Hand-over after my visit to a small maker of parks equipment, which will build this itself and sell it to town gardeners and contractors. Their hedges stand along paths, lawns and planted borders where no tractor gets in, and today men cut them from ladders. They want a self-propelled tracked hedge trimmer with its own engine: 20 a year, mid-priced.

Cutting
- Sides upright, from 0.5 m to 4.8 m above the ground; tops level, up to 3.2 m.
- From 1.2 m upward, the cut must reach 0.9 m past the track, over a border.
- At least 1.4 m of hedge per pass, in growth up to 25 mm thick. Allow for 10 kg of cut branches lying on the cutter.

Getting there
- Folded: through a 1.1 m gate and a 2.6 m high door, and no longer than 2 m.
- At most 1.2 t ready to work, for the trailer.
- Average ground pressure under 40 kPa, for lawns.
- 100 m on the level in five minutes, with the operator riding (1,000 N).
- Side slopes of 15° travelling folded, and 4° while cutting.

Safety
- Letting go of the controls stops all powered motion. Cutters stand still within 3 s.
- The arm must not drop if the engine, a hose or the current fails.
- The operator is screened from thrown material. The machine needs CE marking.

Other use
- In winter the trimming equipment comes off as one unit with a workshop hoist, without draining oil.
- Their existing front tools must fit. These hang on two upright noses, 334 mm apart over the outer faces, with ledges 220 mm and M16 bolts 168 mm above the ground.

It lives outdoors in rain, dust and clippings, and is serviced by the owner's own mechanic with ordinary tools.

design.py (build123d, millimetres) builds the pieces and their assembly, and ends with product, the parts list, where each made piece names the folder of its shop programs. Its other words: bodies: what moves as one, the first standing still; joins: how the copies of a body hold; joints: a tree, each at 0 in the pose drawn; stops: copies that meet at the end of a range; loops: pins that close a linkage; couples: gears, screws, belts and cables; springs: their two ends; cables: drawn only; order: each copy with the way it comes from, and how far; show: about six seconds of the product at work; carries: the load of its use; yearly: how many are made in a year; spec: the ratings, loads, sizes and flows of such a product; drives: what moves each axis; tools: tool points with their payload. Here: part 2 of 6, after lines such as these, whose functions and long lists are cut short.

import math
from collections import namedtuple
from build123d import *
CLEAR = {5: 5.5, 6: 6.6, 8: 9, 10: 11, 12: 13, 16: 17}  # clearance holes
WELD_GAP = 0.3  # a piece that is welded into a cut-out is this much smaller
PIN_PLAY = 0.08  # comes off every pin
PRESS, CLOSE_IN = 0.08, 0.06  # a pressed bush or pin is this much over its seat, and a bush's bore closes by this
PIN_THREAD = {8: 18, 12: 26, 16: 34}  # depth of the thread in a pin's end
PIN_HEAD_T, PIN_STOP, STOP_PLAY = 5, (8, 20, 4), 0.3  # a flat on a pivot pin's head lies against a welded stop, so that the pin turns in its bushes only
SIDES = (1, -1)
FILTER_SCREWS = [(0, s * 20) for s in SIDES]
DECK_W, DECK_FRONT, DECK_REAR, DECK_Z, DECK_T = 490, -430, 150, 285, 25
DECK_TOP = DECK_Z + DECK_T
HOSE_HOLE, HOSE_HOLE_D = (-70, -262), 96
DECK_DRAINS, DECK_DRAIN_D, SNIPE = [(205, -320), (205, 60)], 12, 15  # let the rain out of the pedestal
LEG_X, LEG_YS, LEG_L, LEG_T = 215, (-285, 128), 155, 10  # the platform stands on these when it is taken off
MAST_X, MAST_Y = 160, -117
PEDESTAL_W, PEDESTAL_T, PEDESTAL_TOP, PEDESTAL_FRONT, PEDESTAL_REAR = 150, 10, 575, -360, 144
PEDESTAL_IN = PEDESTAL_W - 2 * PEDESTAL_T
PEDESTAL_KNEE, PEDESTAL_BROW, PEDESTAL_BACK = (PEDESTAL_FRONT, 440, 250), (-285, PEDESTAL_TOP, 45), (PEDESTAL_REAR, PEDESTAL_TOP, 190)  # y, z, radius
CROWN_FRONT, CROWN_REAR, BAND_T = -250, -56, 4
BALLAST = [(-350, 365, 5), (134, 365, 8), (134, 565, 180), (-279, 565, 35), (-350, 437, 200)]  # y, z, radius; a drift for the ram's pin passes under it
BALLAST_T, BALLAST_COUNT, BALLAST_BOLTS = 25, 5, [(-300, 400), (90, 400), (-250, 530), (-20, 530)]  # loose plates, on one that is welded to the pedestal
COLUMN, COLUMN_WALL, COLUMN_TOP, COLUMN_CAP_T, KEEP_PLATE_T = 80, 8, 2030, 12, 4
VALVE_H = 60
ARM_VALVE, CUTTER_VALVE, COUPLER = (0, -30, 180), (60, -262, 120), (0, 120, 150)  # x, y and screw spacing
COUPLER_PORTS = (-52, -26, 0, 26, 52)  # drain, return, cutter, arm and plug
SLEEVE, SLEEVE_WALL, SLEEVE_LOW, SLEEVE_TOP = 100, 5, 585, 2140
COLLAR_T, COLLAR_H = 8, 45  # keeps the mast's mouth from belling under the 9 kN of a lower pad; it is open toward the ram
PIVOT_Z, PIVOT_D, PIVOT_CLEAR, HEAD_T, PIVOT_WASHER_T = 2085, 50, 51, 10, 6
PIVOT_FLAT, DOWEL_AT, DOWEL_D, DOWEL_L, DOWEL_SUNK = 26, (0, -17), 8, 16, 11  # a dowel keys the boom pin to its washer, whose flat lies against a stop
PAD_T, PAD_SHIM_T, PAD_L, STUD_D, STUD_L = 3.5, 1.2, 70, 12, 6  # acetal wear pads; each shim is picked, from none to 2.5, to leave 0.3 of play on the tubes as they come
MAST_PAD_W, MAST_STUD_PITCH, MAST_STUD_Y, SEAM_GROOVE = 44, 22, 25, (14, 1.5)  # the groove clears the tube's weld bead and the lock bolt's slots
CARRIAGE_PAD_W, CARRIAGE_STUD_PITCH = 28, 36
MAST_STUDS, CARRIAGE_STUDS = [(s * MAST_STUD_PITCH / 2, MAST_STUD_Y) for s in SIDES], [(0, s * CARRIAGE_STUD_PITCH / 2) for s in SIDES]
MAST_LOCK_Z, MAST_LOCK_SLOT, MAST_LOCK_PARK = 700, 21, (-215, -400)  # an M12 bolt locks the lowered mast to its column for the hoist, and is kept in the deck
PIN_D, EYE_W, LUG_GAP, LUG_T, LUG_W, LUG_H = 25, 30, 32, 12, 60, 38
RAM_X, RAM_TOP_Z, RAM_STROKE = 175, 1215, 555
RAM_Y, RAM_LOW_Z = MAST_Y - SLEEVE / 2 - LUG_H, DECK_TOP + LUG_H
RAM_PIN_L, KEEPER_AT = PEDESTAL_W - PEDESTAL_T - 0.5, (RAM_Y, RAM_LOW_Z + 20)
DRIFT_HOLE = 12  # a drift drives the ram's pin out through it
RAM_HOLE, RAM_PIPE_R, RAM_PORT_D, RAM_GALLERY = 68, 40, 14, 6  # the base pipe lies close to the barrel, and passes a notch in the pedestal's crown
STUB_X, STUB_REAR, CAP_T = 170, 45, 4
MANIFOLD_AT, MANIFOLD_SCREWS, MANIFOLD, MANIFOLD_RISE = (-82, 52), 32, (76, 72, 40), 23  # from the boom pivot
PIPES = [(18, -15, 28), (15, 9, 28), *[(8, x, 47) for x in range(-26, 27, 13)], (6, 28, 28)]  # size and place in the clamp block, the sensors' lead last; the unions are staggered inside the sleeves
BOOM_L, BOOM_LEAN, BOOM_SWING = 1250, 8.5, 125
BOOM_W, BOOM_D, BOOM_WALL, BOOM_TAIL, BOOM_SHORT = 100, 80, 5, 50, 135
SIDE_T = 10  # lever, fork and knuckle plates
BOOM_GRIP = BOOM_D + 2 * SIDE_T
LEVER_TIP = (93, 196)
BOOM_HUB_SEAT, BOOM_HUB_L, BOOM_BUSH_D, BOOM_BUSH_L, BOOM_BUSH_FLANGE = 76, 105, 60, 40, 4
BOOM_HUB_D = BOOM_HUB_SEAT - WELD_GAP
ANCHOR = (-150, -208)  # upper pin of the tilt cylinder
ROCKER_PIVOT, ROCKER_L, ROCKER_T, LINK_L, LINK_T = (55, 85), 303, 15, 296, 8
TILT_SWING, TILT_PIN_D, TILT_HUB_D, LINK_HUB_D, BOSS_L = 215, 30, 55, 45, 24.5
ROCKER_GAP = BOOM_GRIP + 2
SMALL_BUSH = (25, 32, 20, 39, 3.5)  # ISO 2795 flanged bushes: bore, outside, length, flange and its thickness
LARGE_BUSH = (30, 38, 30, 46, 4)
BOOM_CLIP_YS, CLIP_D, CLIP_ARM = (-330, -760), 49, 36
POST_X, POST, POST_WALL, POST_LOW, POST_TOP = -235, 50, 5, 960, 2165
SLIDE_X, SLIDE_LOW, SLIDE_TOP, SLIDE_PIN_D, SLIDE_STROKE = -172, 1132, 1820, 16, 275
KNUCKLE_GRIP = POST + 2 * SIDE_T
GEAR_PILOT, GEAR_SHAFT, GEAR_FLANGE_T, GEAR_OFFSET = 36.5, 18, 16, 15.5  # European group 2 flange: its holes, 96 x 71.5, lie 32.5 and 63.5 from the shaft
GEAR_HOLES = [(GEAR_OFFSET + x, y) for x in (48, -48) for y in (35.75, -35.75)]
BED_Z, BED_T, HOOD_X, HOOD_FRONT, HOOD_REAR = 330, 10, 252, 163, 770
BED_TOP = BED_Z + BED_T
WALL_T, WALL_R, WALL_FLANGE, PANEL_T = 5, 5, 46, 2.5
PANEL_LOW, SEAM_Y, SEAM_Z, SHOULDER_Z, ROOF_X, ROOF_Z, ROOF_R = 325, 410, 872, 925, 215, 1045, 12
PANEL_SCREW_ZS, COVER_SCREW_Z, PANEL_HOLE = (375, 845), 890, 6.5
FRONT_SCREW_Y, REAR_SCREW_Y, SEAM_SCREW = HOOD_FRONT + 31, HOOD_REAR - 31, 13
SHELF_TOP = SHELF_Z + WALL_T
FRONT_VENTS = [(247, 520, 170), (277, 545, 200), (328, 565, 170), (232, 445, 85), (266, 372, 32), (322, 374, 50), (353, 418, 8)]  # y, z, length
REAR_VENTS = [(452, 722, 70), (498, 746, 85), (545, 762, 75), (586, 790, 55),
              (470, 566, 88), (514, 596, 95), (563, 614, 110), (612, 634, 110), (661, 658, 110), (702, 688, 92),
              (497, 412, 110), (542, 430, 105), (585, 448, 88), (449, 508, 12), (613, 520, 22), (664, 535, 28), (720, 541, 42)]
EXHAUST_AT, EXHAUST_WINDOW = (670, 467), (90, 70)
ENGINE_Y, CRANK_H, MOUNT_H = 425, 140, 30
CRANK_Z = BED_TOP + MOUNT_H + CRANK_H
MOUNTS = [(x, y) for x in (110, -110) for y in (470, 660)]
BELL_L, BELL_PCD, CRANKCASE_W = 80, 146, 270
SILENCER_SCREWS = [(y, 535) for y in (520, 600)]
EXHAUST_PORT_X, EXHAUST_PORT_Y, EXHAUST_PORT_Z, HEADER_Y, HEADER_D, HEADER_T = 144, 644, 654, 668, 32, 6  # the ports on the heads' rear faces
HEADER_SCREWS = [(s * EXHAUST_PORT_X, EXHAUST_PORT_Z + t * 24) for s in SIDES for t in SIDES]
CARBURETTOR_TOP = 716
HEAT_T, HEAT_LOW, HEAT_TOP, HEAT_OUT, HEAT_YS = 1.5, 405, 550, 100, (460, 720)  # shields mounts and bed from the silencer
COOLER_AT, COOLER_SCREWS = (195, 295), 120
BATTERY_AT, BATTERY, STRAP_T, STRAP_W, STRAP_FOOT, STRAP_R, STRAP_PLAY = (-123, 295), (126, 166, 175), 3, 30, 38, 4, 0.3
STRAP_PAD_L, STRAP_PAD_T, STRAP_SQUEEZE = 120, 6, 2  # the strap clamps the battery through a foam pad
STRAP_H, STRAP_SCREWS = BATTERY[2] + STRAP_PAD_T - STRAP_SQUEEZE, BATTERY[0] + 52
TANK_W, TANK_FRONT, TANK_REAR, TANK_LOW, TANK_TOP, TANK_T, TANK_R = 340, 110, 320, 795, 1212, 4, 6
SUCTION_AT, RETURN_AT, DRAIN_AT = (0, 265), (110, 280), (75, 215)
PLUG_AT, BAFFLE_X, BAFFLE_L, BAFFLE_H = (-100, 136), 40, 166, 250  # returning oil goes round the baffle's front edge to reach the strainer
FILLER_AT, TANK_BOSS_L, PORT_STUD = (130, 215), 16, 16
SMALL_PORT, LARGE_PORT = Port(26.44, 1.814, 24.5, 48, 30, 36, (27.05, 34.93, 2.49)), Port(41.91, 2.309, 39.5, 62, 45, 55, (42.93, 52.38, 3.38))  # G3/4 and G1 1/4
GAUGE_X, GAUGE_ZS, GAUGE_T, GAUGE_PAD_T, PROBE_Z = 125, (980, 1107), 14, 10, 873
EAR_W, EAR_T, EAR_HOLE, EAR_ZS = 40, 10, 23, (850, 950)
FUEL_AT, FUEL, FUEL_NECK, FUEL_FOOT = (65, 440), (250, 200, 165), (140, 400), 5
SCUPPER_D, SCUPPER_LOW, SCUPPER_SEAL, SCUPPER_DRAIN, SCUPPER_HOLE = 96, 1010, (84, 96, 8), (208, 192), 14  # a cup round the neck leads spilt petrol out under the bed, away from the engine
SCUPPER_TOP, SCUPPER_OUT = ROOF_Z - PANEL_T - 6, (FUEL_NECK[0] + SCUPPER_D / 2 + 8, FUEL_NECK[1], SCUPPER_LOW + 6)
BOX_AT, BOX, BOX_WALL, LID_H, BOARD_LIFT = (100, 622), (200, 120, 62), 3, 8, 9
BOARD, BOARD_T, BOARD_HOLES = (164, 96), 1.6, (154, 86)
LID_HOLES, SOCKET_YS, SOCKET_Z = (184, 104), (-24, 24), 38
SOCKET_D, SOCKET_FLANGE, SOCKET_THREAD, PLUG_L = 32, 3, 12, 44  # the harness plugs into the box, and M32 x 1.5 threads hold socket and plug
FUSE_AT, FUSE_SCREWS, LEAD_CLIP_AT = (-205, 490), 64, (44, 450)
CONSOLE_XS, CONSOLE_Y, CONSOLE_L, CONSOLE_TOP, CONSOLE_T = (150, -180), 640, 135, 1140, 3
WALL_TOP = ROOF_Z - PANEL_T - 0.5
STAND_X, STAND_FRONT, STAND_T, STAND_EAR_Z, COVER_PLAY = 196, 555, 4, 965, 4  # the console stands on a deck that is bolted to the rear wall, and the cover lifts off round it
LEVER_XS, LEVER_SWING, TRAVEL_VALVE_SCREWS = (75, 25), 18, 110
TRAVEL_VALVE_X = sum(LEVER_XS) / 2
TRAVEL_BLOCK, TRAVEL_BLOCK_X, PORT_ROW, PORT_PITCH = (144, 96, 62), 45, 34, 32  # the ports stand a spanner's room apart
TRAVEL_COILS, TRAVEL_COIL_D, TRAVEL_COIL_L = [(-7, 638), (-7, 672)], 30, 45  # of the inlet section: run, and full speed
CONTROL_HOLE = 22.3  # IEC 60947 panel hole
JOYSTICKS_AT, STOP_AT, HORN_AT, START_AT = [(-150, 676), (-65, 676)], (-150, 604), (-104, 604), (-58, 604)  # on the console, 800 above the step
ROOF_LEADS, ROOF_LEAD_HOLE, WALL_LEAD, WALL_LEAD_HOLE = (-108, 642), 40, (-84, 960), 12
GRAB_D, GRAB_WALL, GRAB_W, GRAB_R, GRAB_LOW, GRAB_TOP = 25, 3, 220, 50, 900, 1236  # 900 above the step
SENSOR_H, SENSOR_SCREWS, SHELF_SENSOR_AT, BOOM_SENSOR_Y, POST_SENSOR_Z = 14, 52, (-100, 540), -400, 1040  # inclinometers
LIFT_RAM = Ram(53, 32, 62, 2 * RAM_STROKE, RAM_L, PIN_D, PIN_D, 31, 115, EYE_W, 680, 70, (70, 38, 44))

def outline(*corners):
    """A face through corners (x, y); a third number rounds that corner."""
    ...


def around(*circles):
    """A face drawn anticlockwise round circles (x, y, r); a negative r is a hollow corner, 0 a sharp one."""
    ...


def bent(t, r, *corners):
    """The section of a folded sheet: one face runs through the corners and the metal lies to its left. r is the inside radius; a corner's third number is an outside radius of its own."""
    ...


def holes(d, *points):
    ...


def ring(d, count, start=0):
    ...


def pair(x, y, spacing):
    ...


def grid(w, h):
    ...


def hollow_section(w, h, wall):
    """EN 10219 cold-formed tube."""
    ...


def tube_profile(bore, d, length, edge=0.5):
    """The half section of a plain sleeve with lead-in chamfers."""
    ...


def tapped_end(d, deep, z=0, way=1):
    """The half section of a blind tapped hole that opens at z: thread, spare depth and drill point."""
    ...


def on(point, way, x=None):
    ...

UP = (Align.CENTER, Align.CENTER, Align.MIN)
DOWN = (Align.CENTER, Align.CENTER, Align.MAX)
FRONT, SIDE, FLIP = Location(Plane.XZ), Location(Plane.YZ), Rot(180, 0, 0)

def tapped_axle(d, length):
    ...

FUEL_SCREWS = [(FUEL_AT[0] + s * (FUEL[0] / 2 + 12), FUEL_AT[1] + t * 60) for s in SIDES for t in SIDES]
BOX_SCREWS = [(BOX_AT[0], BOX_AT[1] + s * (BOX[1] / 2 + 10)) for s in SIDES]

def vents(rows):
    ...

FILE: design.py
def make_front_panel_left():
    x, y, r = HOOD_X + PANEL_T, HOOD_FRONT - PANEL_T, WALL_R + WALL_T
    with BuildPart() as panel:
        with BuildSketch(Plane.XY.offset(PANEL_LOW)):
            add(bent(PANEL_T, r, (160, y), (x, y), (x, SEAM_Y - 1)))
        extrude(amount=SEAM_Z - 1 - PANEL_LOW)
        with BuildSketch(Plane.XZ.offset(-y)):  # the return on the front ends in a slant
            add(outline((160, 655), (HOOD_X - r - 4, 732), (x, 732), (x, SEAM_Z), (160, SEAM_Z)))
        extrude(amount=-PANEL_T - r - 2, mode=Mode.SUBTRACT)
        with BuildSketch(Plane.YZ.offset(HOOD_X)):
            vents(FRONT_VENTS)
            with Locations(*[(at, z) for at in (FRONT_SCREW_Y, SEAM_Y - SEAM_SCREW) for z in PANEL_SCREW_ZS]):
                Circle(PANEL_HOLE / 2)
        extrude(amount=PANEL_T, mode=Mode.SUBTRACT)
    return panel.part


def make_front_panel_right():
    with BuildPart() as panel:
        add(make_front_panel_left())
        mirror(about=Plane.YZ, mode=Mode.REPLACE)
    return panel.part


def make_rear_panel():
    top = SEAM_Z - 1
    with BuildPart() as panel:
        with BuildSketch():
            add(outline((SEAM_Y + 1, PANEL_LOW, 4), (530, PANEL_LOW, 10), (550, BED_TOP - 3, 10), (HOOD_REAR, BED_TOP - 3, 20), (795, 420, 40), (795, 590, 40), (828, 640, 40), (828, 760, 35),
                        (HOOD_REAR, 782, 15), (HOOD_REAR, top, 4), (SEAM_Y + 1, top, 4)))
            with BuildSketch(mode=Mode.SUBTRACT):
                vents(REAR_VENTS)
                with Locations(EXHAUST_AT):
                    RectangleRounded(*EXHAUST_WINDOW, 18)
            holes(PANEL_HOLE, *[(y, z) for y in (SEAM_Y + SEAM_SCREW, REAR_SCREW_Y) for z in PANEL_SCREW_ZS])
        extrude(amount=PANEL_T)
    return panel.part


COVER_SCREW_YS = (FRONT_SCREW_Y, SEAM_Y, REAR_SCREW_Y)


def make_top_cover():
    x, front, rear = HOOD_X + PANEL_T, HOOD_FRONT - PANEL_T, HOOD_REAR - 0.5
    with BuildPart() as cover:
        with BuildSketch(Plane.XZ.offset(-rear)):
            add(bent(PANEL_T, ROOF_R, (x, SEAM_Z + 1), (x, SHOULDER_Z), (ROOF_X, ROOF_Z), (-ROOF_X, ROOF_Z), (-x, SHOULDER_Z), (-x, SEAM_Z + 1)))
        extrude(amount=rear - front)
        with BuildSketch(Plane.XY.offset(ROOF_Z)):
            with Locations((0, front)):
                RectangleRounded(TANK_W + 4, 2 * (TANK_REAR + 2 - front), 2)
            with Locations(FUEL_NECK):
                Circle(38)
            with Locations((sum(CONSOLE_XS) / 2, rear)):
                RectangleRounded(CONSOLE_XS[0] - CONSOLE_XS[1] + 2 * COVER_PLAY, 2 * (rear - CONSOLE_Y + COVER_PLAY) + CONSOLE_L, COVER_PLAY)
        extrude(amount=-PANEL_T, mode=Mode.SUBTRACT)
        with BuildSketch(Plane.YZ):
            with Locations(*[(y, COVER_SCREW_Z) for y in COVER_SCREW_YS]):
                Circle(PANEL_HOLE / 2)
        extrude(amount=x, both=True, mode=Mode.SUBTRACT)
    return cover.part


def make_console_deck():  # the cover laps over its edges
    rear, low = HOOD_REAR - WALL_T, STAND_EAR_Z - 70
    with BuildPart() as deck:
        with BuildSketch(Plane.XZ.offset(-rear)):
            add(bent(STAND_T, STAND_T, (STAND_X, low), (STAND_X, WALL_TOP), (-STAND_X, WALL_TOP), (-STAND_X, low)))
        extrude(amount=rear - STAND_FRONT)
        with BuildSketch(Plane.YZ):  # the cheeks are cut back, over the hoses and the control box
            add(outline((STAND_FRONT, low), (rear - 30, low), (rear - 80, WALL_TOP - 42, 40), (STAND_FRONT, WALL_TOP - 28)))
        extrude(amount=STAND_X, both=True, mode=Mode.SUBTRACT)
        with BuildSketch(Plane.XY.offset(WALL_TOP)):
            with Locations((TRAVEL_BLOCK_X, CONSOLE_Y)):
                RectangleRounded(TRAVEL_BLOCK[0] + 8, TRAVEL_BLOCK[1] + 8, 8)  # the lever valve and its hoses pass here
            with Locations(ROOF_LEADS):
                Circle(ROOF_LEAD_HOLE / 2)
        extrude(amount=-STAND_T, mode=Mode.SUBTRACT)
    return deck.part


def make_console():
    (left, right), high = CONSOLE_XS, CONSOLE_TOP - WALL_TOP
    with BuildPart() as console:
        with BuildSketch(Plane.XZ):
            add(bent(CONSOLE_T, 4, (left, 0), (left, high), (right, high), (right, 0)))
        extrude(amount=CONSOLE_L / 2, both=True)
        with BuildSketch(Plane.YZ):
            with Locations((-12, 47)):
                RectangleRounded(70, 52, 14)
        extrude(amount=left - right, both=True, mode=Mode.SUBTRACT)
        with BuildSketch(Plane.XY.offset(high)):
            with Locations(*[(x, 0) for x in LEVER_XS]):
                SlotOverall(50, 32, rotation=90)
            with Locations(*pair(TRAVEL_VALVE_X, 0, TRAVEL_VALVE_SCREWS)):
                Circle(CLEAR[8] / 2)
            with Locations(*[(x, y - CONSOLE_Y) for x, y in (*JOYSTICKS_AT, STOP_AT, HORN_AT, START_AT)]):
                Circle(CONTROL_HOLE / 2)
        extrude(amount=-CONSOLE_T, mode=Mode.SUBTRACT)
    return console.part


def make_tank_shell():
    half, rear = TANK_W / 2, TANK_REAR - TANK_T
    with BuildPart() as shell:
        with BuildSketch(Plane.XY.offset(TANK_LOW + TANK_T)):
            add(bent(TANK_T, TANK_R, (-half, rear), (-half, TANK_FRONT), (half, TANK_FRONT), (half, rear)))
        extrude(amount=TANK_TOP - TANK_LOW - 2 * TANK_T)
        with BuildSketch(Plane.XZ.offset(-TANK_FRONT)):
            with Locations(*[(GAUGE_X, z) for z in (*GAUGE_ZS, PROBE_Z)]):
                Circle(CLEAR[10] / 2)
        extrude(amount=-TANK_T, mode=Mode.SUBTRACT)
    return shell.part


def make_tank_back():
    with BuildPart() as back:
        with BuildSketch():
            Rectangle(TANK_W, TANK_TOP - TANK_LOW - 2 * TANK_T, align=(Align.CENTER, Align.MIN))
        extrude(amount=TANK_T)
    return back.part


def tank_end(*ports):
    half = TANK_W / 2
    with BuildPart() as end:
        with BuildSketch():
            add(outline((-half, TANK_FRONT, TANK_R + TANK_T), (half, TANK_FRONT, TANK_R + TANK_T), (half, TANK_REAR), (-half, TANK_REAR)))
            for port, at in ports:
                holes(port.hole, at)
        extrude(amount=TANK_T)
    return end.part


def make_tank_floor():
    return tank_end((LARGE_PORT, SUCTION_AT), (SMALL_PORT, RETURN_AT), (SMALL_PORT, DRAIN_AT), (SMALL_PORT, PLUG_AT))


def make_tank_lid():
    return tank_end((SMALL_PORT, FILLER_AT))


def port_boss(port):
    r, outer = port.d / 2, port.boss / 2
    with BuildPart() as boss:
        with BuildSketch(Plane.XZ):
            add(outline((r, 0), (outer, 0), (outer, TANK_BOSS_L - 1), (outer - 1, TANK_BOSS_L), (r, TANK_BOSS_L)))
        revolve(axis=Axis.Z)
    return boss.part


def make_tank_boss():  # ISO 228 G3/4 port
    return port_boss(SMALL_PORT)


def make_suction_boss():  # ISO 228 G1 1/4 port
    return port_boss(LARGE_PORT)


def make_gauge_pad():  # welded all round inside the tank
    span = GAUGE_ZS[1] - PROBE_Z
    with BuildPart() as pad:
        with BuildSketch():
            with Locations((0, span / 2)):
                SlotCenterToCenter(span, 30, rotation=90)
            holes(10, *[(0, z - PROBE_Z) for z in (PROBE_Z, *GAUGE_ZS)])
        extrude(amount=GAUGE_PAD_T)
    return pad.part


def make_tank_baffle():
    with BuildPart() as baffle:
        with BuildSketch():
            add(outline((0, 0), (0, BAFFLE_H), (-BAFFLE_L, BAFFLE_H, 20), (-BAFFLE_L, 0)))
        extrude(amount=TANK_T)
    return baffle.part


def make_tank_ear():
    span = EAR_ZS[1] - EAR_ZS[0]
    with BuildPart() as ear:
        with BuildSketch():
            add(outline((0, -span / 2 - 18), (EAR_W, -span / 2 - 18, 10), (EAR_W, span / 2 + 18, 10), (0, span / 2 + 18)))
            holes(8, *[(EAR_HOLE, s * span / 2) for s in SIDES])
        extrude(amount=EAR_T)
    return ear.part


def make_battery_strap():
    half, high = BATTERY[0] / 2 + STRAP_PLAY, STRAP_H
    with BuildPart() as strap:
        with BuildSketch(Plane.XZ):
            add(bent(STRAP_T, STRAP_R, (-half - STRAP_FOOT, 0), (-half, 0), (-half, high), (half, high), (half, 0), (half + STRAP_FOOT, 0)))
        extrude(amount=STRAP_W / 2, both=True)
        with BuildSketch():
            with Locations(*pair(0, 0, STRAP_SCREWS)):
                Circle(CLEAR[8] / 2)
        extrude(amount=STRAP_T, mode=Mode.SUBTRACT)
    return strap.part


def make_strap_pad():
    with BuildPart() as pad:
        Box(STRAP_PAD_L, STRAP_W, STRAP_PAD_T, align=DOWN)
    return pad.part


def make_heat_shield():
    with BuildPart() as shield:
        with BuildSketch(Plane.XZ.offset(-HEAT_YS[1])):
            add(bent(HEAT_T, 2, (0, HEAT_TOP), (0, HEAT_LOW), (HEAT_OUT, HEAT_LOW)))
        extrude(amount=HEAT_YS[1] - HEAT_YS[0])
        with BuildSketch(Plane.YZ):
            with Locations(*SILENCER_SCREWS):
                Circle(CLEAR[8] / 2)
        extrude(amount=HEAT_T, mode=Mode.SUBTRACT)
    return shield.part


def make_driver_board():
    with BuildPart() as board:
        with BuildSketch():
            Rectangle(*BOARD)
            holes(3.2, *grid(*BOARD_HOLES))
        extrude(amount=BOARD_T)
    return board.part


# Bought units under the hood

def header_screws(dy, dz):
    return [on((x, EXHAUST_PORT_Y + dy, z + dz), (0, 1, 0)) for x, z in HEADER_SCREWS]


def make_engine():  # origin on the crankshaft at the power take-off face
    with BuildPart() as engine:
        with BuildSketch(Plane.XZ):
            with Locations((0, -CRANK_H)):
                RectangleRounded(CRANKCASE_W, 260, 14, align=(Align.CENTER, Align.MIN))
        extrude(amount=-265)
        for s in SIDES:
            with Locations(on((0, 140, 0), (s, 0, 1), (0, 1, 0))):
                Box(130, 110, 230, align=UP)  # cylinder and head
                with Locations(*[(0, 0, z) for z in range(150, 215, 15)]):
                    Box(150, 130, 5)
        with BuildSketch(Plane.XZ.offset(-265)):
            with Locations((0, 40)):
                Circle(134)  # fan shroud
        extrude(amount=-55)
        with BuildSketch(Plane.XY.offset(118)):
            with Locations((0, 125)):
                RectangleRounded(130, 140, 20)  # carburettor
        extrude(amount=CARBURETTOR_TOP - CRANK_Z - 118)
        with Locations(on((0, 125, CARBURETTOR_TOP - CRANK_Z + 36), (-1, 0, 0))):
            Cylinder(38, 200)  # air cleaner; its cap and element come off to the right
            with Locations((0, 0, 88)):
                Cylinder(41, 24, align=UP)
        with Locations(on((-110, 235, -90), (-1, 0, 1.6))):
            Cylinder(9, 130, align=UP)  # oil filler and dipstick
            with Locations((0, 0, 130)):
                Cylinder(15, 16, align=UP)
        with BuildSketch(Plane.XZ.offset(ENGINE_Y - EXHAUST_PORT_Y)):
            with Locations(*pair(0, EXHAUST_PORT_Z - CRANK_Z, 2 * EXHAUST_PORT_X)):
                SlotCenterToCenter(48, 24, rotation=90)
                Circle(20)
        extrude(amount=24)
        with Locations(*[on((s * EXHAUST_PORT_X, EXHAUST_PORT_Y - ENGINE_Y, EXHAUST_PORT_Z - CRANK_Z), (0, 1, 0)) for s in SIDES]):
            Cylinder(HEADER_D / 2 - 2, 40, align=DOWN, mode=Mode.SUBTRACT)
        with Locations(*header_screws(-ENGINE_Y, -CRANK_Z)):
            Cylinder(4, 18, align=DOWN, mode=Mode.SUBTRACT)
        with Locations(on((-105, 0, 100), (0, -1, 0))):
            Cylinder(32, 20, align=UP)  # starter's nose
        with Locations(on((0, 0, 0), (0, -1, 0), (1, 0, 0))):
            Cylinder(12.5, 42, align=UP)
            Cylinder(50, 3, align=UP)
            with Locations(*ring(BELL_PCD, 4, 45)):
                Cylinder(4, 22, align=DOWN, mode=Mode.SUBTRACT)
        with Locations(*[(x, y - ENGINE_Y, -CRANK_H) for x, y in MOUNTS]):
            Cylinder(5, 32, align=UP, mode=Mode.SUBTRACT)
        with Locations(*[on((CRANKCASE_W / 2, y - ENGINE_Y, z - CRANK_Z), (1, 0, 0)) for y, z in SILENCER_SCREWS]):
            Cylinder(4, 20, align=DOWN, mode=Mode.SUBTRACT)
    return engine.part


def make_silencer():
    (y, z), foot = EXHAUST_AT, CRANKCASE_W / 2 + HEAT_T
    can_x, r, wall = foot + 50, HEADER_D / 2, 2
    down_x, ports = foot + 40, [on((s * EXHAUST_PORT_X, EXHAUST_PORT_Y, EXHAUST_PORT_Z), (0, 1, 0)) for s in SIDES]
    with BuildPart() as can:
        with BuildSketch(Plane.YZ.offset(foot)):
            add(outline((500, z - 20), (620, z - 20), (620, 550, 10), (500, 550, 10)))
            holes(CLEAR[8], *SILENCER_SCREWS)
        extrude(amount=5)
        with BuildSketch(Plane.XZ.offset(-EXHAUST_PORT_Y)):
            with Locations(*pair(0, EXHAUST_PORT_Z, 2 * EXHAUST_PORT_X)):
                SlotCenterToCenter(48, 24, rotation=90)
                Circle(20)
            holes(CLEAR[8], *HEADER_SCREWS)
        extrude(amount=-HEADER_T)
        for less, mode in ((0, Mode.ADD), (wall, Mode.SUBTRACT)):
            with Locations(on((can_x, 480 + less, z), (0, 1, 0))):
                Cylinder(47 - less, 238 - 2 * less, align=UP, mode=mode)
            with Locations(on((can_x, y, z), (1, 0, 0))):
                Cylinder(26 - less, 64, align=UP, mode=mode)
            with Locations(*ports):
                Cylinder(r - 1 - less, HEADER_Y - EXHAUST_PORT_Y, align=UP, mode=mode)
            with Locations(on((less - EXHAUST_PORT_X - 20, HEADER_Y, EXHAUST_PORT_Z), (1, 0, 0))):
                Cylinder(r - less, EXHAUST_PORT_X + down_x + 40 - 2 * less, align=UP, mode=mode)
            with Locations((down_x, HEADER_Y, z)):
                Cylinder(r - 1 - less, EXHAUST_PORT_Z - z, align=UP, mode=mode)
    return can.part


def make_rubber_mount():
    with BuildPart() as mount:
        Cylinder(25, MOUNT_H, align=UP)
        with Locations((0, 0, MOUNT_H)):
            Cylinder(5, 28, align=UP)
        Cylinder(5, 12, align=UP, mode=Mode.SUBTRACT)
    return mount.part


def make_bell_housing():
    with BuildPart() as bell:
        with BuildSketch(Plane.XZ):
            add(outline((50, 0), (84, 0), (84, 10), (56, 10), (56, BELL_L), (GEAR_PILOT / 2, BELL_L), (GEAR_PILOT / 2, BELL_L - 8), (36, BELL_L - 8), (36, BELL_L - 20), (50, BELL_L - 20)))
        revolve(axis=Axis.Z)
        with BuildSketch(Plane.XY.offset(BELL_L)):
            with Locations((GEAR_OFFSET, 0)):
                RectangleRounded(116, 88, 10)
            holes(72, (0, 0))
        extrude(amount=-16)
        with Locations(*GEAR_HOLES):
            with Locations((0, 0, BELL_L)):
                Cylinder(4, 16, align=DOWN, mode=Mode.SUBTRACT)
        with Locations(*ring(BELL_PCD, 4, 45)):
            Cylinder(CLEAR[8] / 2, 10, align=UP, mode=Mode.SUBTRACT)
    return bell.part


def make_pump_coupling():
    with BuildPart() as coupling:
        with BuildSketch(Plane.XZ):
            add(outline((12.5, 3), (28, 3), (28, 70), (GEAR_SHAFT / 2, 70), (GEAR_SHAFT / 2, 44), (12.5, 44)))
        revolve(axis=Axis.Z)
    return coupling.part


def gear_unit(length):
    """The flange and body of a group 2 gear pump or motor, from its mounting face up."""
    with BuildPart() as unit:
        with BuildSketch():
            with Locations((GEAR_OFFSET, 0)):
                RectangleRounded(118, 90, 10)
            holes(CLEAR[8], *GEAR_HOLES)
        extrude(amount=GEAR_FLANGE_T)
        with BuildSketch():
            with Locations((GEAR_OFFSET, 0)):
                RectangleRounded(100, 84, 40)
        extrude(amount=length)
        chamfer(unit.edges().group_by(Axis.Z)[-1], 4)
        Cylinder(GEAR_PILOT / 2 - 0.02, 5, align=DOWN)
    return unit.part


def make_pump():
    with BuildPart() as pump:
        add(gear_unit(165))
        Cylinder(GEAR_SHAFT / 2, 34, align=DOWN)
        with Locations(on((GEAR_OFFSET, 0, 80), (1, 0, 0))):
            Cylinder(22, 60, align=UP)  # suction port
        with Locations(*[on((GEAR_OFFSET, 0, z), (-1, 0, 0)) for z in (50, 115)]):
            Cylinder(16, 60, align=UP)  # outlets
        with Locations(on((GEAR_OFFSET, 0, 50), (0, -1, 0))):
            Cylinder(12, 56, align=UP)  # relief valve of the cutter section
    return pump.part


def make_cooler():
    with BuildPart() as cooler:
        with Locations((20, 0, 0)):
            Box(56, 166, 320, align=UP)
        Box(96, 166, 20, align=UP)
        with Locations(on((-8, 0, 170), (-1, 0, 0))):
            Cylinder(80, 40, align=UP)  # fan
        with Locations(*[(46, 0, z) for z in range(45, 290, 20)]):
            Box(4, 146, 8, mode=Mode.SUBTRACT)
        with Locations(*[(0, s * COOLER_SCREWS / 2, 0) for s in SIDES]):
            Cylinder(4, 16, align=UP, mode=Mode.SUBTRACT)
    return cooler.part


def make_return_filter():
    with BuildPart() as cartridge:
        Cylinder(38, 96, align=UP)
        fillet(cartridge.edges().group_by(Axis.Z)[-1], 12)
        Box(124, 56, 30, align=UP)
        with Locations(*FILTER_SCREWS):
            Cylinder(4, 16, align=UP, mode=Mode.SUBTRACT)
    return cartridge.part


def make_battery():
    with BuildPart() as battery:
        Box(*BATTERY, align=UP)
        fillet(battery.edges().filter_by(Axis.Z), 6)
        with Locations(*[(0, s * 62, BATTERY[2]) for s in SIDES]):
            Cylinder(8, 14, align=UP)
    return battery.part


def make_fuse_holder():
    with BuildPart() as holder:
        with BuildSketch():
            RectangleRounded(FUSE_SCREWS + 14, 36, 5)
            holes(CLEAR[5], *pair(0, 0, FUSE_SCREWS))
        extrude(amount=4)
        Box(48, 36, 34, align=UP)
    return holder.part


def make_fuel_tank():
    with BuildPart() as tank:
        Box(*FUEL, align=UP)
        fillet(tank.edges().filter_by(Axis.Z) + tank.edges().group_by(Axis.Z)[-1], 22)
        with BuildSketch():
            RectangleRounded(FUEL[0] + 48, 150, 10)
            holes(CLEAR[5], *[(x - FUEL_AT[0], y - FUEL_AT[1]) for x, y in FUEL_SCREWS])
        extrude(amount=FUEL_FOOT)
        neck = (FUEL_NECK[0] - FUEL_AT[0], FUEL_NECK[1] - FUEL_AT[1])
        with Locations((*neck, SCUPPER_LOW - SHELF_TOP)):
            Cylinder(SCUPPER_D / 2, SCUPPER_TOP - SCUPPER_LOW, align=UP)
            with Locations(on((0, 0, 6), (1, 0, 0))):
                Cylinder(4, SCUPPER_D / 2 + 8, align=UP)
                Cylinder(2.5, SCUPPER_D, align=UP, mode=Mode.SUBTRACT)
            with Locations((0, 0, 3)):
                Cylinder(SCUPPER_SEAL[0] / 2, SCUPPER_TOP - SCUPPER_LOW, align=UP, mode=Mode.SUBTRACT)
        with Locations((*neck, FUEL[2] - 10)):
            Cylinder(26, 70, align=UP)
            with Locations((0, 0, 62)):
                Cylinder(34, 22, align=UP)
    return tank.part


def make_scupper_seal():  # grips the scupper's rim and presses against the roof
    a, b, high = SCUPPER_SEAL[0] / 2, SCUPPER_SEAL[1] / 2, SCUPPER_SEAL[2]
    with BuildPart() as seal:
        with BuildSketch(Plane.XZ):
            add(outline((a - 2, -6), (a + 0.2, -6), (a + 0.2, 0), (b - 0.2, 0), (b - 0.2, -6), (b + 2, -6), (b + 2, high, 4), (a - 2, high, 4)))
        revolve(axis=Axis.Z)
    return seal.part


def make_tank_adapter(port):  # with a strainer or diffuser, whose end is shut and whose sides are open
    with BuildPart() as adapter:
        with BuildSketch():
            RegularPolygon(port.flats / 2, 6, major_radius=False)
        extrude(amount=10)
        Cylinder(port.d / 2, 26, align=UP)
        Cylinder(port.d / 2, PORT_STUD, align=DOWN)
        Cylinder(port.core / 2 - 1, 100, align=DOWN)
        Cylinder(port.core / 2 - 3.5, 194, mode=Mode.SUBTRACT)
        with BuildSketch(Plane.XZ):
            with Locations((0, -62)):
                SlotOverall(68, port.core - 8, rotation=90)
        extrude(amount=port.core, both=True, mode=Mode.SUBTRACT)
    return adapter.part


def make_filler_cap():
    with BuildPart() as cap:
        Cylinder(36, 14, align=UP)
        fillet(cap.edges().group_by(Axis.Z)[-1], 5)
        Cylinder(SMALL_PORT.d / 2, PORT_STUD, align=DOWN)
    return cap.part


def make_drain_plug():
    with BuildPart() as plug:
        Cylinder(16, 4, align=UP)
        Cylinder(SMALL_PORT.d / 2, PORT_STUD, align=DOWN)
        with BuildSketch(Plane.XY.offset(4)):
            RegularPolygon(6, 6, major_radius=False)
        extrude(amount=-9, mode=Mode.SUBTRACT)
    return plug.part


def make_level_gauge():
    span = GAUGE_ZS[1] - GAUGE_ZS[0]
    with BuildPart() as gauge:
        with BuildSketch():
            SlotCenterToCenter(span, 24, rotation=90)
            holes(10.5, *[(0, s * span / 2) for s in SIDES])
        extrude(amount=GAUGE_T)
    return gauge.part


def make_banjo_bolt():
    with BuildPart() as bolt:
        add(make_hex_bolt(10, 30))
        with Locations((0, 0, -GAUGE_T / 2)):
            Cylinder(2, 30, align=DOWN, mode=Mode.SUBTRACT)
            with Locations(SIDE):
                Cylinder(1.5, 12, mode=Mode.SUBTRACT)
    return bolt.part


def make_travel_valve():  # hangs from z = 0; the levers turn about x
    with BuildPart() as valve:
        with Locations((TRAVEL_BLOCK_X - TRAVEL_VALVE_X, 0, 0)):
            Box(*TRAVEL_BLOCK, align=DOWN)
        with Locations(*[(x - TRAVEL_VALVE_X, y - CONSOLE_Y, -TRAVEL_BLOCK[2]) for x, y in TRAVEL_COILS]):
            Cylinder(TRAVEL_COIL_D / 2, TRAVEL_COIL_L, align=DOWN)
        with Locations(*[(x - TRAVEL_VALVE_X, 0, 0) for x in LEVER_XS]):
            Box(16.2, 44, 30, align=DOWN, mode=Mode.SUBTRACT)
        with Locations(on((0, 0, -16), (1, 0, 0))):
            Cylinder(4.05, 90, mode=Mode.SUBTRACT)
        with Locations(*pair(0, 0, TRAVEL_VALVE_SCREWS)):
            Cylinder(4, 16, align=DOWN, mode=Mode.SUBTRACT)
    return valve.part


def make_travel_lever():
    with BuildPart() as lever:
        with Locations(on((0, 0, 0), (1, 0, 0))):
            Cylinder(11, 16)
            Cylinder(4, 34)
        Cylinder(5, 50, align=UP)
        with BuildSketch(Plane.XZ):
            add(outline((0, 36), (7, 36), (12, 78, 9), (0, 78)))
        revolve(axis=Axis.Z)
    return lever.part


def panel_unit():
    """The collar, thread and contact body of a 22 mm panel unit."""
    with BuildPart() as unit:
        Cylinder(14.75, 11, align=UP)
        Cylinder(11, 14, align=DOWN)
        Cylinder(10, 46, align=DOWN)
    return unit.part


def make_stop_body():
    with BuildPart() as body:
        add(panel_unit())
        with Locations((0, 0, 5)):
            Cylinder(9.1, 6, align=UP, mode=Mode.SUBTRACT)
        with Locations((0, 0, -5)):
            Cylinder(4.1, 10, align=UP, mode=Mode.SUBTRACT)
        with Locations((0, 0, -13)):
            Cylinder(7.1, 8, align=UP, mode=Mode.SUBTRACT)
    return body.part


def make_stop_head():
    with BuildPart() as head:
        with BuildSketch(Plane.XZ):
            add(outline((0, -8), (7, -8), (7, -5), (4, -5), (4, 10), (9, 10), (9, 20), (20, 20), (20, 39, 9), (0, 39)))
        revolve(axis=Axis.Z)
    return head.part


def make_joystick():
    with BuildPart() as stick:
        add(panel_unit())
        with BuildSketch(Plane.XZ):
            add(outline((0, 11), (14, 11), (5, 32), (5, 48), (11, 54), (11, 76, 7), (0, 76)))
        revolve(axis=Axis.Z)
    return stick.part


def make_key_switch():
    with BuildPart() as switch:
        add(panel_unit())
        Cylinder(9, 18, align=UP)
        with Locations(on((0, 0, 28), (0, 1, 0))):
            Cylinder(12, 3)
    return switch.part


def make_start_button():  # it lies below the rim of its guard
    with BuildPart() as button:
        add(panel_unit())
        Cylinder(14.75, 18, align=UP)
        with Locations((0, 0, 12)):
            Cylinder(12.5, 6, align=UP, mode=Mode.SUBTRACT)
    return button.part


def make_horn():
    return panel_unit()


def make_panel_fuse():  # its cap comes off by hand
    with BuildPart() as holder:
        add(panel_unit())
        Cylinder(11, 24, align=UP)
        chamfer(holder.edges().group_by(Axis.Z)[-1], 1.5)
    return holder.part


def make_engine_control():
    with BuildPart() as control:
        add(panel_unit())
        with BuildSketch(Plane.XZ):
            add(outline((0, 11), (4, 11), (4, 20), (16, 24), (16, 32, 4), (0, 32)))
        revolve(axis=Axis.Z)
    return control.part


def make_hold_lever():  # a saddle under the rail, with its switch and lever
    r = GRAB_D / 2
    with BuildPart() as lever:
        with BuildSketch(Plane.YZ):
            add(outline((-r - 6, -36, 6), (r + 6, -36, 6), (r + 6, 10, 3), (-r - 6, 10, 3)))
            add(around((0, 0, r), (r, 20, 0), (-r, 20, 0)), mode=Mode.SUBTRACT)
        extrude(amount=14, both=True)
        with BuildSketch(Plane.XZ):
            add(around((0, -24, 7), (100, -30, 4)))
        extrude(amount=8, both=True)
        with Locations(FRONT):
            Hole(CLEAR[6] / 2)
    return lever.part


def make_inclinometer():
    with BuildPart() as sensor:
        with BuildSketch():
            RectangleRounded(SENSOR_SCREWS + 12, 28, 5)
            holes(CLEAR[5], *pair(0, 0, SENSOR_SCREWS))
        extrude(amount=3)
        with BuildSketch():
            RectangleRounded(SENSOR_SCREWS - 14, 28, 3)
        extrude(amount=SENSOR_H)
    return sensor.part


def make_panel_nut():
    with BuildPart() as nut:
        with BuildSketch():
            RegularPolygon(13.5, 6, major_radius=False)
            holes(22, (0, 0))
        extrude(amount=6)
    return nut.part


def make_control_box():
    w, l, h = BOX
    with BuildPart() as box:
        with BuildSketch():
            RectangleRounded(w, l, 6)
        extrude(amount=h)
        with BuildSketch(Plane.XY.offset(BOX_WALL)):
            RectangleRounded(w - 2 * BOX_WALL, l - 2 * BOX_WALL, 3)
            holes(12, *grid(*LID_HOLES))
        extrude(amount=h, mode=Mode.SUBTRACT)
        with BuildSketch():
            RectangleRounded(40, l + 38, 8)
            holes(CLEAR[5], *[(x - BOX_AT[0], y - BOX_AT[1]) for x, y in BOX_SCREWS])
        extrude(amount=BOX_WALL)
        with Locations(*grid(*BOARD_HOLES)):
            Cylinder(3.5, BOARD_LIFT, align=UP)
        with Locations(*[(x, y, BOARD_LIFT) for x, y in grid(*BOARD_HOLES)]):
            Cylinder(1.5, 7, align=DOWN, mode=Mode.SUBTRACT)
        with Locations(*[(x, y, h) for x, y in grid(*LID_HOLES)]):
            Cylinder(2, 14, align=DOWN, mode=Mode.SUBTRACT)
        with Locations(*[on((-w / 2, y, SOCKET_Z), (1, 0, 0)) for y in SOCKET_YS]):
            Cylinder(SOCKET_D / 2 + 0.25, BOX_WALL, align=UP, mode=Mode.SUBTRACT)
    return box.part


def make_box_lid():
    with BuildPart() as lid:
        with BuildSketch():
            RectangleRounded(*BOX[:2], 6)
            holes(4.5, *grid(*LID_HOLES))
        extrude(amount=LID_H)
        with BuildSketch():
            Rectangle(LID_HOLES[0] - 14, LID_HOLES[1])
        extrude(amount=LID_H - BOX_WALL, mode=Mode.SUBTRACT)
    return lid.part


def make_harness_socket():
    with BuildPart() as socket:
        Cylinder(20, SOCKET_FLANGE, align=UP)
        Cylinder(SOCKET_D / 2, SOCKET_FLANGE + SOCKET_THREAD + 2, align=UP)
        Cylinder(SOCKET_D / 2, SOCKET_THREAD, align=DOWN)
    return socket.part


def make_harness_plug():  # from the mouth of its coupling ring; key and contacts are left off
    with BuildPart() as plug:
        with BuildSketch(Plane.XZ):
            add(outline((0, SOCKET_THREAD), (SOCKET_D / 2, SOCKET_THREAD), (SOCKET_D / 2, 0), (19.5, 0), (19.5, 20, 2), (15, 20), (13, PLUG_L), (0, PLUG_L)))
        revolve(axis=Axis.Z)
    return plug.part


# Platform

DECK_SCREWS = [p for unit in (ARM_VALVE, CUTTER_VALVE, COUPLER) for p in pair(*unit)]
DECK_THREAD = 14

def make_deck():
    with BuildPart() as deck:
        with BuildSketch():
            with Locations((0, (DECK_FRONT + DECK_REAR) / 2)):
                RectangleRounded(DECK_W, DECK_REAR - DECK_FRONT, 12)
            with Locations((MAST_X, MAST_Y)):
                RectangleRounded(COLUMN + WELD_GAP, COLUMN + WELD_GAP, 2 * COLUMN_WALL, mode=Mode.SUBTRACT)
            holes(HOSE_HOLE_D, HOSE_HOLE)
            holes(DECK_DRAIN_D, *DECK_DRAINS)
            holes(CLEAR[12], MAST_LOCK_PARK)
        extrude(amount=DECK_T)
        with Locations(*DECK_SCREWS):  # blind threads for the valves
            add(blind_thread(8, DECK_THREAD), mode=Mode.SUBTRACT)
    return deck.part


def make_parking_leg():
    with BuildPart() as leg:
        with BuildSketch():
            add(outline((-25, 0), (-18, -LEG_L, 5), (18, -LEG_L, 5), (25, 0)))
        extrude(amount=LEG_T)
    return leg.part


def make_grommet(hole, bore, panel, lip):
    """A rubber grommet, from the top of its panel down."""
    a, b = bore / 2, hole / 2
    with BuildPart() as grommet:
        with BuildSketch(Plane.XZ):
            add(outline((a, lip, lip / 2), (b + lip, lip, lip / 2), (b + lip, 0), (b, 0), (b, -panel), (b + lip / 2, -panel), (b, -panel - lip), (a, -panel - lip)))
        revolve(axis=Axis.Z)
    return grommet.part


def blind_thread(d, deep):
    with BuildPart() as hole:
        with BuildSketch(Plane.XZ):
            add(outline((0, 0), *tapped_end(d, deep)))
        revolve(axis=Axis.Z)
    return hole.part


def make_column():
    with BuildPart() as column:
        with BuildSketch():
            hollow_section(COLUMN, COLUMN, COLUMN_WALL)
        extrude(amount=COLUMN_TOP - DECK_Z)
        with BuildSketch(Plane.YZ):
            with Locations((0, MAST_LOCK_Z - DECK_Z)):
                SlotOverall(MAST_LOCK_SLOT, CLEAR[12], rotation=90)
        extrude(amount=COLUMN, both=True, mode=Mode.SUBTRACT)
    return column.part


def make_column_cap():  # the studs of the upper wear pads drop into its notches
    with BuildPart() as cap:
        with BuildSketch():
            RectangleRounded(COLUMN, COLUMN, 2 * COLUMN_WALL)
            with PolarLocations(COLUMN / 2, 4):
                Rectangle(2 * STUD_L, MAST_STUD_PITCH + STUD_D + 0.4, mode=Mode.SUBTRACT)
            holes(12, (0, 0))
        extrude(amount=COLUMN_CAP_T)
    return cap.part


def make_keep_plate():
    with BuildPart() as plate:
        with BuildSketch():
            RectangleRounded(COLUMN, COLUMN, 2 * COLUMN_WALL)
            holes(CLEAR[12], (0, 0))
        extrude(amount=KEEP_PLATE_T)
    return plate.part


def make_pedestal_cheek():
    with BuildPart() as cheek:
        with BuildSketch():
            add(outline((PEDESTAL_FRONT, DECK_TOP), (PEDESTAL_REAR, DECK_TOP), PEDESTAL_BACK, PEDESTAL_BROW, PEDESTAL_KNEE))
            holes(DRIFT_HOLE, (RAM_Y, RAM_LOW_Z))
        extrude(amount=PEDESTAL_T)
    return cheek.part


def make_inner_cheek():  # the ram's pin goes in here, and a washer on a bolt keeps it
    with BuildPart() as cheek:
        add(make_pedestal_cheek())
        with BuildSketch():
            with Locations((RAM_Y, RAM_LOW_Z)):
                Circle(PIN_D / 2)
            with Locations(KEEPER_AT):
                Circle(4)
        extrude(amount=PEDESTAL_T, mode=Mode.SUBTRACT)
    return cheek.part


def ballast(hole):
    with BuildPart() as plate:
        with BuildSketch():
            add(outline(*BALLAST))
            holes(hole, *BALLAST_BOLTS)
        extrude(amount=BALLAST_T)
    return plate.part


def make_ballast_seat():  # welded to the pedestal, and tapped for the bolts
    return ballast(16)


def make_ballast_plate():
    return ballast(CLEAR[16])


def make_ram_pin():  # a bolt in its end draws it out
    return tapped_axle(PIN_D - PIN_PLAY, RAM_PIN_L)


def pedestal_band(*corners):
    with BuildPart() as band:
        with BuildSketch():
            add(bent(BAND_T, 0, *corners))
        extrude(amount=PEDESTAL_IN)
    return band.part


def make_front_band():
    return pedestal_band((CROWN_FRONT, PEDESTAL_TOP), PEDESTAL_BROW, PEDESTAL_KNEE, (PEDESTAL_FRONT, DECK_TOP))


def make_rear_band():
    return pedestal_band((PEDESTAL_REAR, DECK_TOP), PEDESTAL_BACK, (CROWN_REAR, PEDESTAL_TOP))


def make_pedestal_crown():
    with BuildPart() as crown:
        with BuildSketch():
            with Locations((0, (CROWN_FRONT + CROWN_REAR) / 2 - MAST_Y)):
                Rectangle(PEDESTAL_IN, CROWN_REAR - CROWN_FRONT)
            RectangleRounded(COLUMN + WELD_GAP, COLUMN + WELD_GAP, 2 * COLUMN_WALL, mode=Mode.SUBTRACT)
            holes(RAM_HOLE, (RAM_X - MAST_X, RAM_Y - MAST_Y))
            with Locations(Location((RAM_X - MAST_X, RAM_Y - MAST_Y), LIFT_RAM.turn - 90)):
                Rectangle(RAM_HOLE, RAM_PORT_D + 6, align=(Align.MIN, Align.CENTER), mode=Mode.SUBTRACT)
        extrude(amount=PEDESTAL_T)
    return crown.part


def make_pedestal_web():
    half, high = PEDESTAL_IN / 2, PEDESTAL_TOP - PEDESTAL_T - DECK_TOP
    with BuildPart() as web:
        with BuildSketch():
            add(outline((SNIPE - half, 0), (half - SNIPE, 0), (half, SNIPE), (half, high), (-half, high), (-half, SNIPE)))
        extrude(amount=PEDESTAL_T)
    return web.part


def make_cylinder_lug():
    with BuildPart() as lug:
        with BuildSketch():
            add(around((0, 0, 27), (-LUG_W / 2, -LUG_H, 0), (LUG_W / 2, -LUG_H, 0)))
            holes(PIN_D, (0, 0))
        extrude(amount=LUG_T)
    return lug.part


def valve_block(w, l, spacing, *coils):
    """A solenoid valve that hangs from z = 0 on two screws; coils are (x, way)."""
    with BuildPart() as valve:
        with BuildSketch():
            RectangleRounded(w, l, 4)
            holes(CLEAR[8], *pair(0, 0, spacing))
        extrude(amount=-VALVE_H)
        with Locations(*[on((x, way * l / 2, -VALVE_H / 2), (0, way, 0)) for x, way in coils]):
            Cylinder(19, 50, align=UP)
    return valve.part


def make_arm_valve():
    length = 200
    with BuildPart() as valve:
        add(valve_block(length, 76, ARM_VALVE[2], *[(x, s) for x in (-63, -21, 21, 63) for s in SIDES]))
        with Locations(*[on((-length / 2, s * 18, -VALVE_H / 2), (-1, 0, 0)) for s in SIDES]):
            Cylinder(11, 30, align=UP)  # the lift section's two flow regulators, one for each way
    return valve.part


def make_cutter_valve():
    return valve_block(140, 100, CUTTER_VALVE[2], (0, -1))


def make_multi_coupler():
    with BuildPart() as coupler:
        with BuildSketch():
            RectangleRounded(172, 40, 4)
            holes(CLEAR[8], *pair(0, 0, COUPLER[2]))
        extrude(amount=-VALVE_H)
        with Locations(*[on((x, 0, -34), (0, 1, 0)) for x in COUPLER_PORTS]):
            Cylinder(12, 36, align=UP)
    return coupler.part


# Mast

def walls(half, *zs):
    """Places on the four walls of a square tube, with y up the tube and z outward."""
    return [Rot(0, 0, 90 * k) * Pos(half, 0, z) * SIDE for z in zs for k in range(4)]


def make_mast():
    with BuildPart() as mast:
        with BuildSketch():
            hollow_section(SLEEVE, SLEEVE, SLEEVE_WALL)
        extrude(amount=SLEEVE_TOP - SLEEVE_LOW)
        with BuildSketch(Plane.YZ):
            with Locations((0, MAST_LOCK_Z - SLEEVE_LOW)):
                Circle(CLEAR[12] / 2)
        extrude(amount=SLEEVE, both=True, mode=Mode.SUBTRACT)
        with BuildSketch(Plane.XZ):
            with Locations((0, PIVOT_Z - SLEEVE_LOW)):
                Circle(PIVOT_CLEAR / 2)
        extrude(amount=SLEEVE, both=True, mode=Mode.SUBTRACT)
        with Locations(*walls(SLEEVE / 2, PAD_L / 2)):
            with Locations(*MAST_STUDS):
                Cylinder(STUD_D / 2, SLEEVE_WALL, align=DOWN, mode=Mode.SUBTRACT)
    return mast.part


def make_mast_collar():  # welded along both edges
    half, front = (SLEEVE + WELD_GAP) / 2, 2 * SLEEVE_WALL - SLEEVE / 2
    with BuildPart() as collar:
        with BuildSketch():
            add(bent(COLLAR_T, 2 * SLEEVE_WALL, (-half, front), (-half, SLEEVE / 2), (half, SLEEVE / 2), (half, front)))
        extrude(amount=COLLAR_H)
    return collar.part


def make_head_plate():
    with BuildPart() as plate:
        with BuildSketch():
            x, y = MANIFOLD_AT
            add(around((0, 0, 42), (x + 16, y, 16), (x - 16, y, 16), (x + 25, y - 50, 20)))
            holes(PIVOT_D, (0, 0))
            holes(8, *pair(x, y, MANIFOLD_SCREWS))
        extrude(amount=HEAD_T)
    return plate.part


def make_head_ring():
    with BuildPart() as plate:
        with BuildSketch():
            Circle(39)
            holes(PIVOT_D, (0, 0))
        extrude(amount=HEAD_T)
    return plate.part


STUB_L = STUB_REAR - MAST_Y - SLEEVE / 2


def make_mast_stub():
    with BuildPart() as stub:
        with BuildSketch():
            hollow_section(COLUMN, COLUMN, COLUMN_WALL)
        extrude(amount=STUB_L)
    return stub.part


def tube_cap(w, h, wall, vent):
    with BuildPart() as cap:
        with BuildSketch():
            RectangleRounded(w - wall, h - wall, 1.5 * wall)
            holes(vent, (0, 0))
        extrude(amount=CAP_T)
    return cap.part


def make_stub_cap():
    return tube_cap(COLUMN, COLUMN, COLUMN_WALL, 5)


def make_mast_plug():
    with BuildPart() as plug:
        with BuildSketch():
            RectangleRounded(SLEEVE, SLEEVE, 2 * SLEEVE_WALL)
        extrude(amount=5)
        with BuildSketch():
            RectangleRounded(SLEEVE - 2 * SLEEVE_WALL, SLEEVE - 2 * SLEEVE_WALL, SLEEVE_WALL)
            Rectangle(SLEEVE - 16, SLEEVE - 16, mode=Mode.SUBTRACT)
        extrude(amount=-22)
    return plug.part


def wear_pad(w, studs):
    """A pad whose studs stand up from its back and are pressed into the tube's wall."""
    with BuildPart() as pad:
        with BuildSketch():
            RectangleRounded(w, PAD_L, 3)
        extrude(amount=-PAD_T)
        with Locations(*studs):
            Cylinder((STUD_D + PRESS) / 2, STUD_L, align=UP)
        chamfer(pad.edges().group_by(Axis.Z)[-1], 0.4)
    return pad.part


def pad_shim(w, studs):
    with BuildPart() as shim:
        with BuildSketch():
            RectangleRounded(w, PAD_L, 3)
            holes(STUD_D + 0.5, *studs)
        extrude(amount=PAD_SHIM_T)
    return shim.part


def make_mast_pad():
    with BuildPart() as pad:
        add(wear_pad(MAST_PAD_W, MAST_STUDS))
        with Locations((0, 0, -PAD_T)):
            Box(SEAM_GROOVE[0], PAD_L, SEAM_GROOVE[1], align=UP, mode=Mode.SUBTRACT)
    return pad.part


def make_mast_shim():
    return pad_shim(MAST_PAD_W, MAST_STUDS)


def make_carriage_pad():
    return wear_pad(CARRIAGE_PAD_W, CARRIAGE_STUDS)


def make_carriage_shim():
    return pad_shim(CARRIAGE_PAD_W, CARRIAGE_STUDS)


def make_manifold():
    with BuildPart() as block:
        with BuildSketch():
            with Locations((0, MANIFOLD_RISE)):
                RectangleRounded(*MANIFOLD[:2], 12)
            holes(CLEAR[8], *pair(0, 0, MANIFOLD_SCREWS))
            for d, *at in PIPES:
                holes(d, tuple(at))
        extrude(amount=MANIFOLD[2])
    return block.part


def pin_blank(d, grip, screw, head, t):
    """A headed pivot pin; a washer and bolt on its end keep it in the lugs."""
    r = (d - PIN_PLAY) / 2
    with BuildPart() as body:
        with BuildSketch(Plane.XZ):
            add(outline((0, -t), (head / 2 - 1, -t), (head / 2, 1 - t), (head / 2, 0), (r, 0), (r, grip - 1), (r - 1, grip), *tapped_end(screw, PIN_THREAD[screw], grip, -1)))
        revolve(axis=Axis.Z)
    return body.part


def pin_flat(d):
    return d / 2 + 1


def pin(d, grip, screw, head):
    with BuildPart() as body:
        add(pin_blank(d, grip, screw, head, PIN_HEAD_T))
        with Locations((pin_flat(d), 0, 0)):
            Box(head, head, PIN_HEAD_T, align=(Align.MIN, Align.CENTER, Align.MAX), mode=Mode.SUBTRACT)
    return body.part


def make_pin_stop():
    with BuildPart() as stop:
        with BuildSketch():
            RectangleRounded(*PIN_STOP[:2], 1)
        extrude(amount=PIN_STOP[2])
    return stop.part


LUG_GRIP, ROCKER_GRIP, SLIDE_GRIP = LUG_GAP + 2 * LUG_T, ROCKER_GAP + 2 * ROCKER_T, LUG_GAP + 2 * SIDE_T
PIVOT_REAR = BOOM_HUB_L / 2 + BOOM_BUSH_FLANGE + 0.5
PIVOT_FRONT = MAST_Y - SLEEVE / 2 - HEAD_T


def make_boom_pin():
    grip = PIVOT_REAR - PIVOT_FRONT
    with BuildPart() as body:
        add(pin_blank(PIVOT_D, grip, 16, 70, 8))
        with Locations((*DOWEL_AT, grip)):
            Cylinder(DOWEL_D / 2, DOWEL_SUNK, align=DOWN, mode=Mode.SUBTRACT)
            with Locations((0, 0, -DOWEL_SUNK)):
                Cone(0, DOWEL_D / 2, 0.3 * DOWEL_D, align=DOWN, mode=Mode.SUBTRACT)
    return body.part


def make_lift_pin():  # the ram and the slide cylinder don't swing, so their pins need no flat
    return pin_blank(PIN_D, LUG_GRIP, 12, 35, PIN_HEAD_T)


def make_lug_pin():
    return pin(PIN_D, LUG_GRIP, 12, 35)


def make_lever_pin():
    return pin(PIN_D, BOOM_GRIP, 12, 35)


def make_rocker_pin():
    return pin(PIN_D, ROCKER_GRIP, 12, 35)


def make_apex_pin():
    return pin(TILT_PIN_D, ROCKER_GRIP, 12, 38)


def make_crank_pin():
    return pin(PIN_D, KNUCKLE_GRIP, 12, 35)


def make_tilt_pin():
    return pin(TILT_PIN_D, BOOM_GRIP, 12, 38)


def make_lower_slide_pin():
    return pin_blank(SLIDE_PIN_D, KNUCKLE_GRIP, 8, 24, PIN_HEAD_T)


def make_upper_slide_pin():
    return pin_blank(SLIDE_PIN_D, SLIDE_GRIP, 8, 24, PIN_HEAD_T)


def make_pivot_washer():
    with BuildPart() as washer:
        with BuildSketch():
            Circle(33)
            with Locations((-PIVOT_FLAT, 0)):
                Rectangle(20, 66, align=(Align.MAX, Align.CENTER), mode=Mode.SUBTRACT)
            holes(CLEAR[16], (0, 0))
            holes(DOWEL_D + 0.2, DOWEL_AT)
        extrude(amount=PIVOT_WASHER_T)
    return washer.part


# Boom and tilt linkage

def make_boom():
    with BuildPart() as boom:
        with BuildSketch(Plane.XZ.offset(-BOOM_TAIL)):
            hollow_section(BOOM_W, BOOM_D, BOOM_WALL)
        extrude(amount=BOOM_TAIL + BOOM_L - BOOM_SHORT)
        Cylinder(BOOM_HUB_SEAT / 2, BOOM_D, mode=Mode.SUBTRACT)
        with Locations(*[(-CLIP_ARM, y, -BOOM_D / 2) for y in BOOM_CLIP_YS]):
            Cylinder(2.5, BOOM_WALL, align=UP, mode=Mode.SUBTRACT)
        with Locations(*[on((-BOOM_W / 2, BOOM_SENSOR_Y + s * SENSOR_SCREWS / 2, 0), (1, 0, 0)) for s in SIDES]):
            Cylinder(2.5, BOOM_WALL, align=UP, mode=Mode.SUBTRACT)
    return boom.part


def make_boom_cap():
    return tube_cap(BOOM_W, BOOM_D, BOOM_WALL, 22)


def make_lever_plate():
    with BuildPart() as plate:
        with BuildSketch():
            add(around((0, 0, 56), (0, -150, 30), (62, 10, 30), (*LEVER_TIP, 32)))
            holes(BOOM_HUB_SEAT, (0, 0))
            holes(PIN_D, LEVER_TIP)
        extrude(amount=SIDE_T)
    return plate.part


def make_fork_plate():
    with BuildPart() as plate:
        with BuildSketch():
            add(around((0, 0, 42), (*ROCKER_PIVOT, 36), (0, BOOM_SHORT + 130, 30)))
            holes(TILT_PIN_D, (0, 0))
            holes(LINK_HUB_D + WELD_GAP, ROCKER_PIVOT)
        extrude(amount=SIDE_T)
    return plate.part


def make_anchor_lug():
    foot = -ANCHOR[0] - BOOM_W / 2
    with BuildPart() as lug:
        with BuildSketch():
            add(around((0, 0, 28), (foot, -90, 0), (foot, 30, 0)))
            holes(PIN_D, (0, 0))
        extrude(amount=LUG_T)
    return lug.part


def greased_hub(bore, d, length):
    with BuildPart() as hub:
        with BuildSketch(Plane.XZ):
            with Locations((0, -length / 2)):
                add(outline(*tube_profile(bore, d, length)))
        revolve(axis=Axis.Z)
        with Locations(on((0, 0, 0), (1, 0, 0))):
            Cylinder(3, d / 2, align=UP, mode=Mode.SUBTRACT)  # for the nipple
    return hub.part


ROCKER_HUB_L, LINK_HUB_L, TILT_HUB_L = ROCKER_GAP - 1 - 2 * SMALL_BUSH[4], POST - 1 - 2 * SMALL_BUSH[4], BOOM_D - 1 - 2 * LARGE_BUSH[4]


def make_boom_hub():
    return greased_hub(BOOM_BUSH_D, BOOM_HUB_D, BOOM_HUB_L)


def make_rocker_hub():
    return greased_hub(SMALL_BUSH[1], LINK_HUB_D, ROCKER_HUB_L)


def make_link_hub():
    return greased_hub(SMALL_BUSH[1], LINK_HUB_D, LINK_HUB_L)
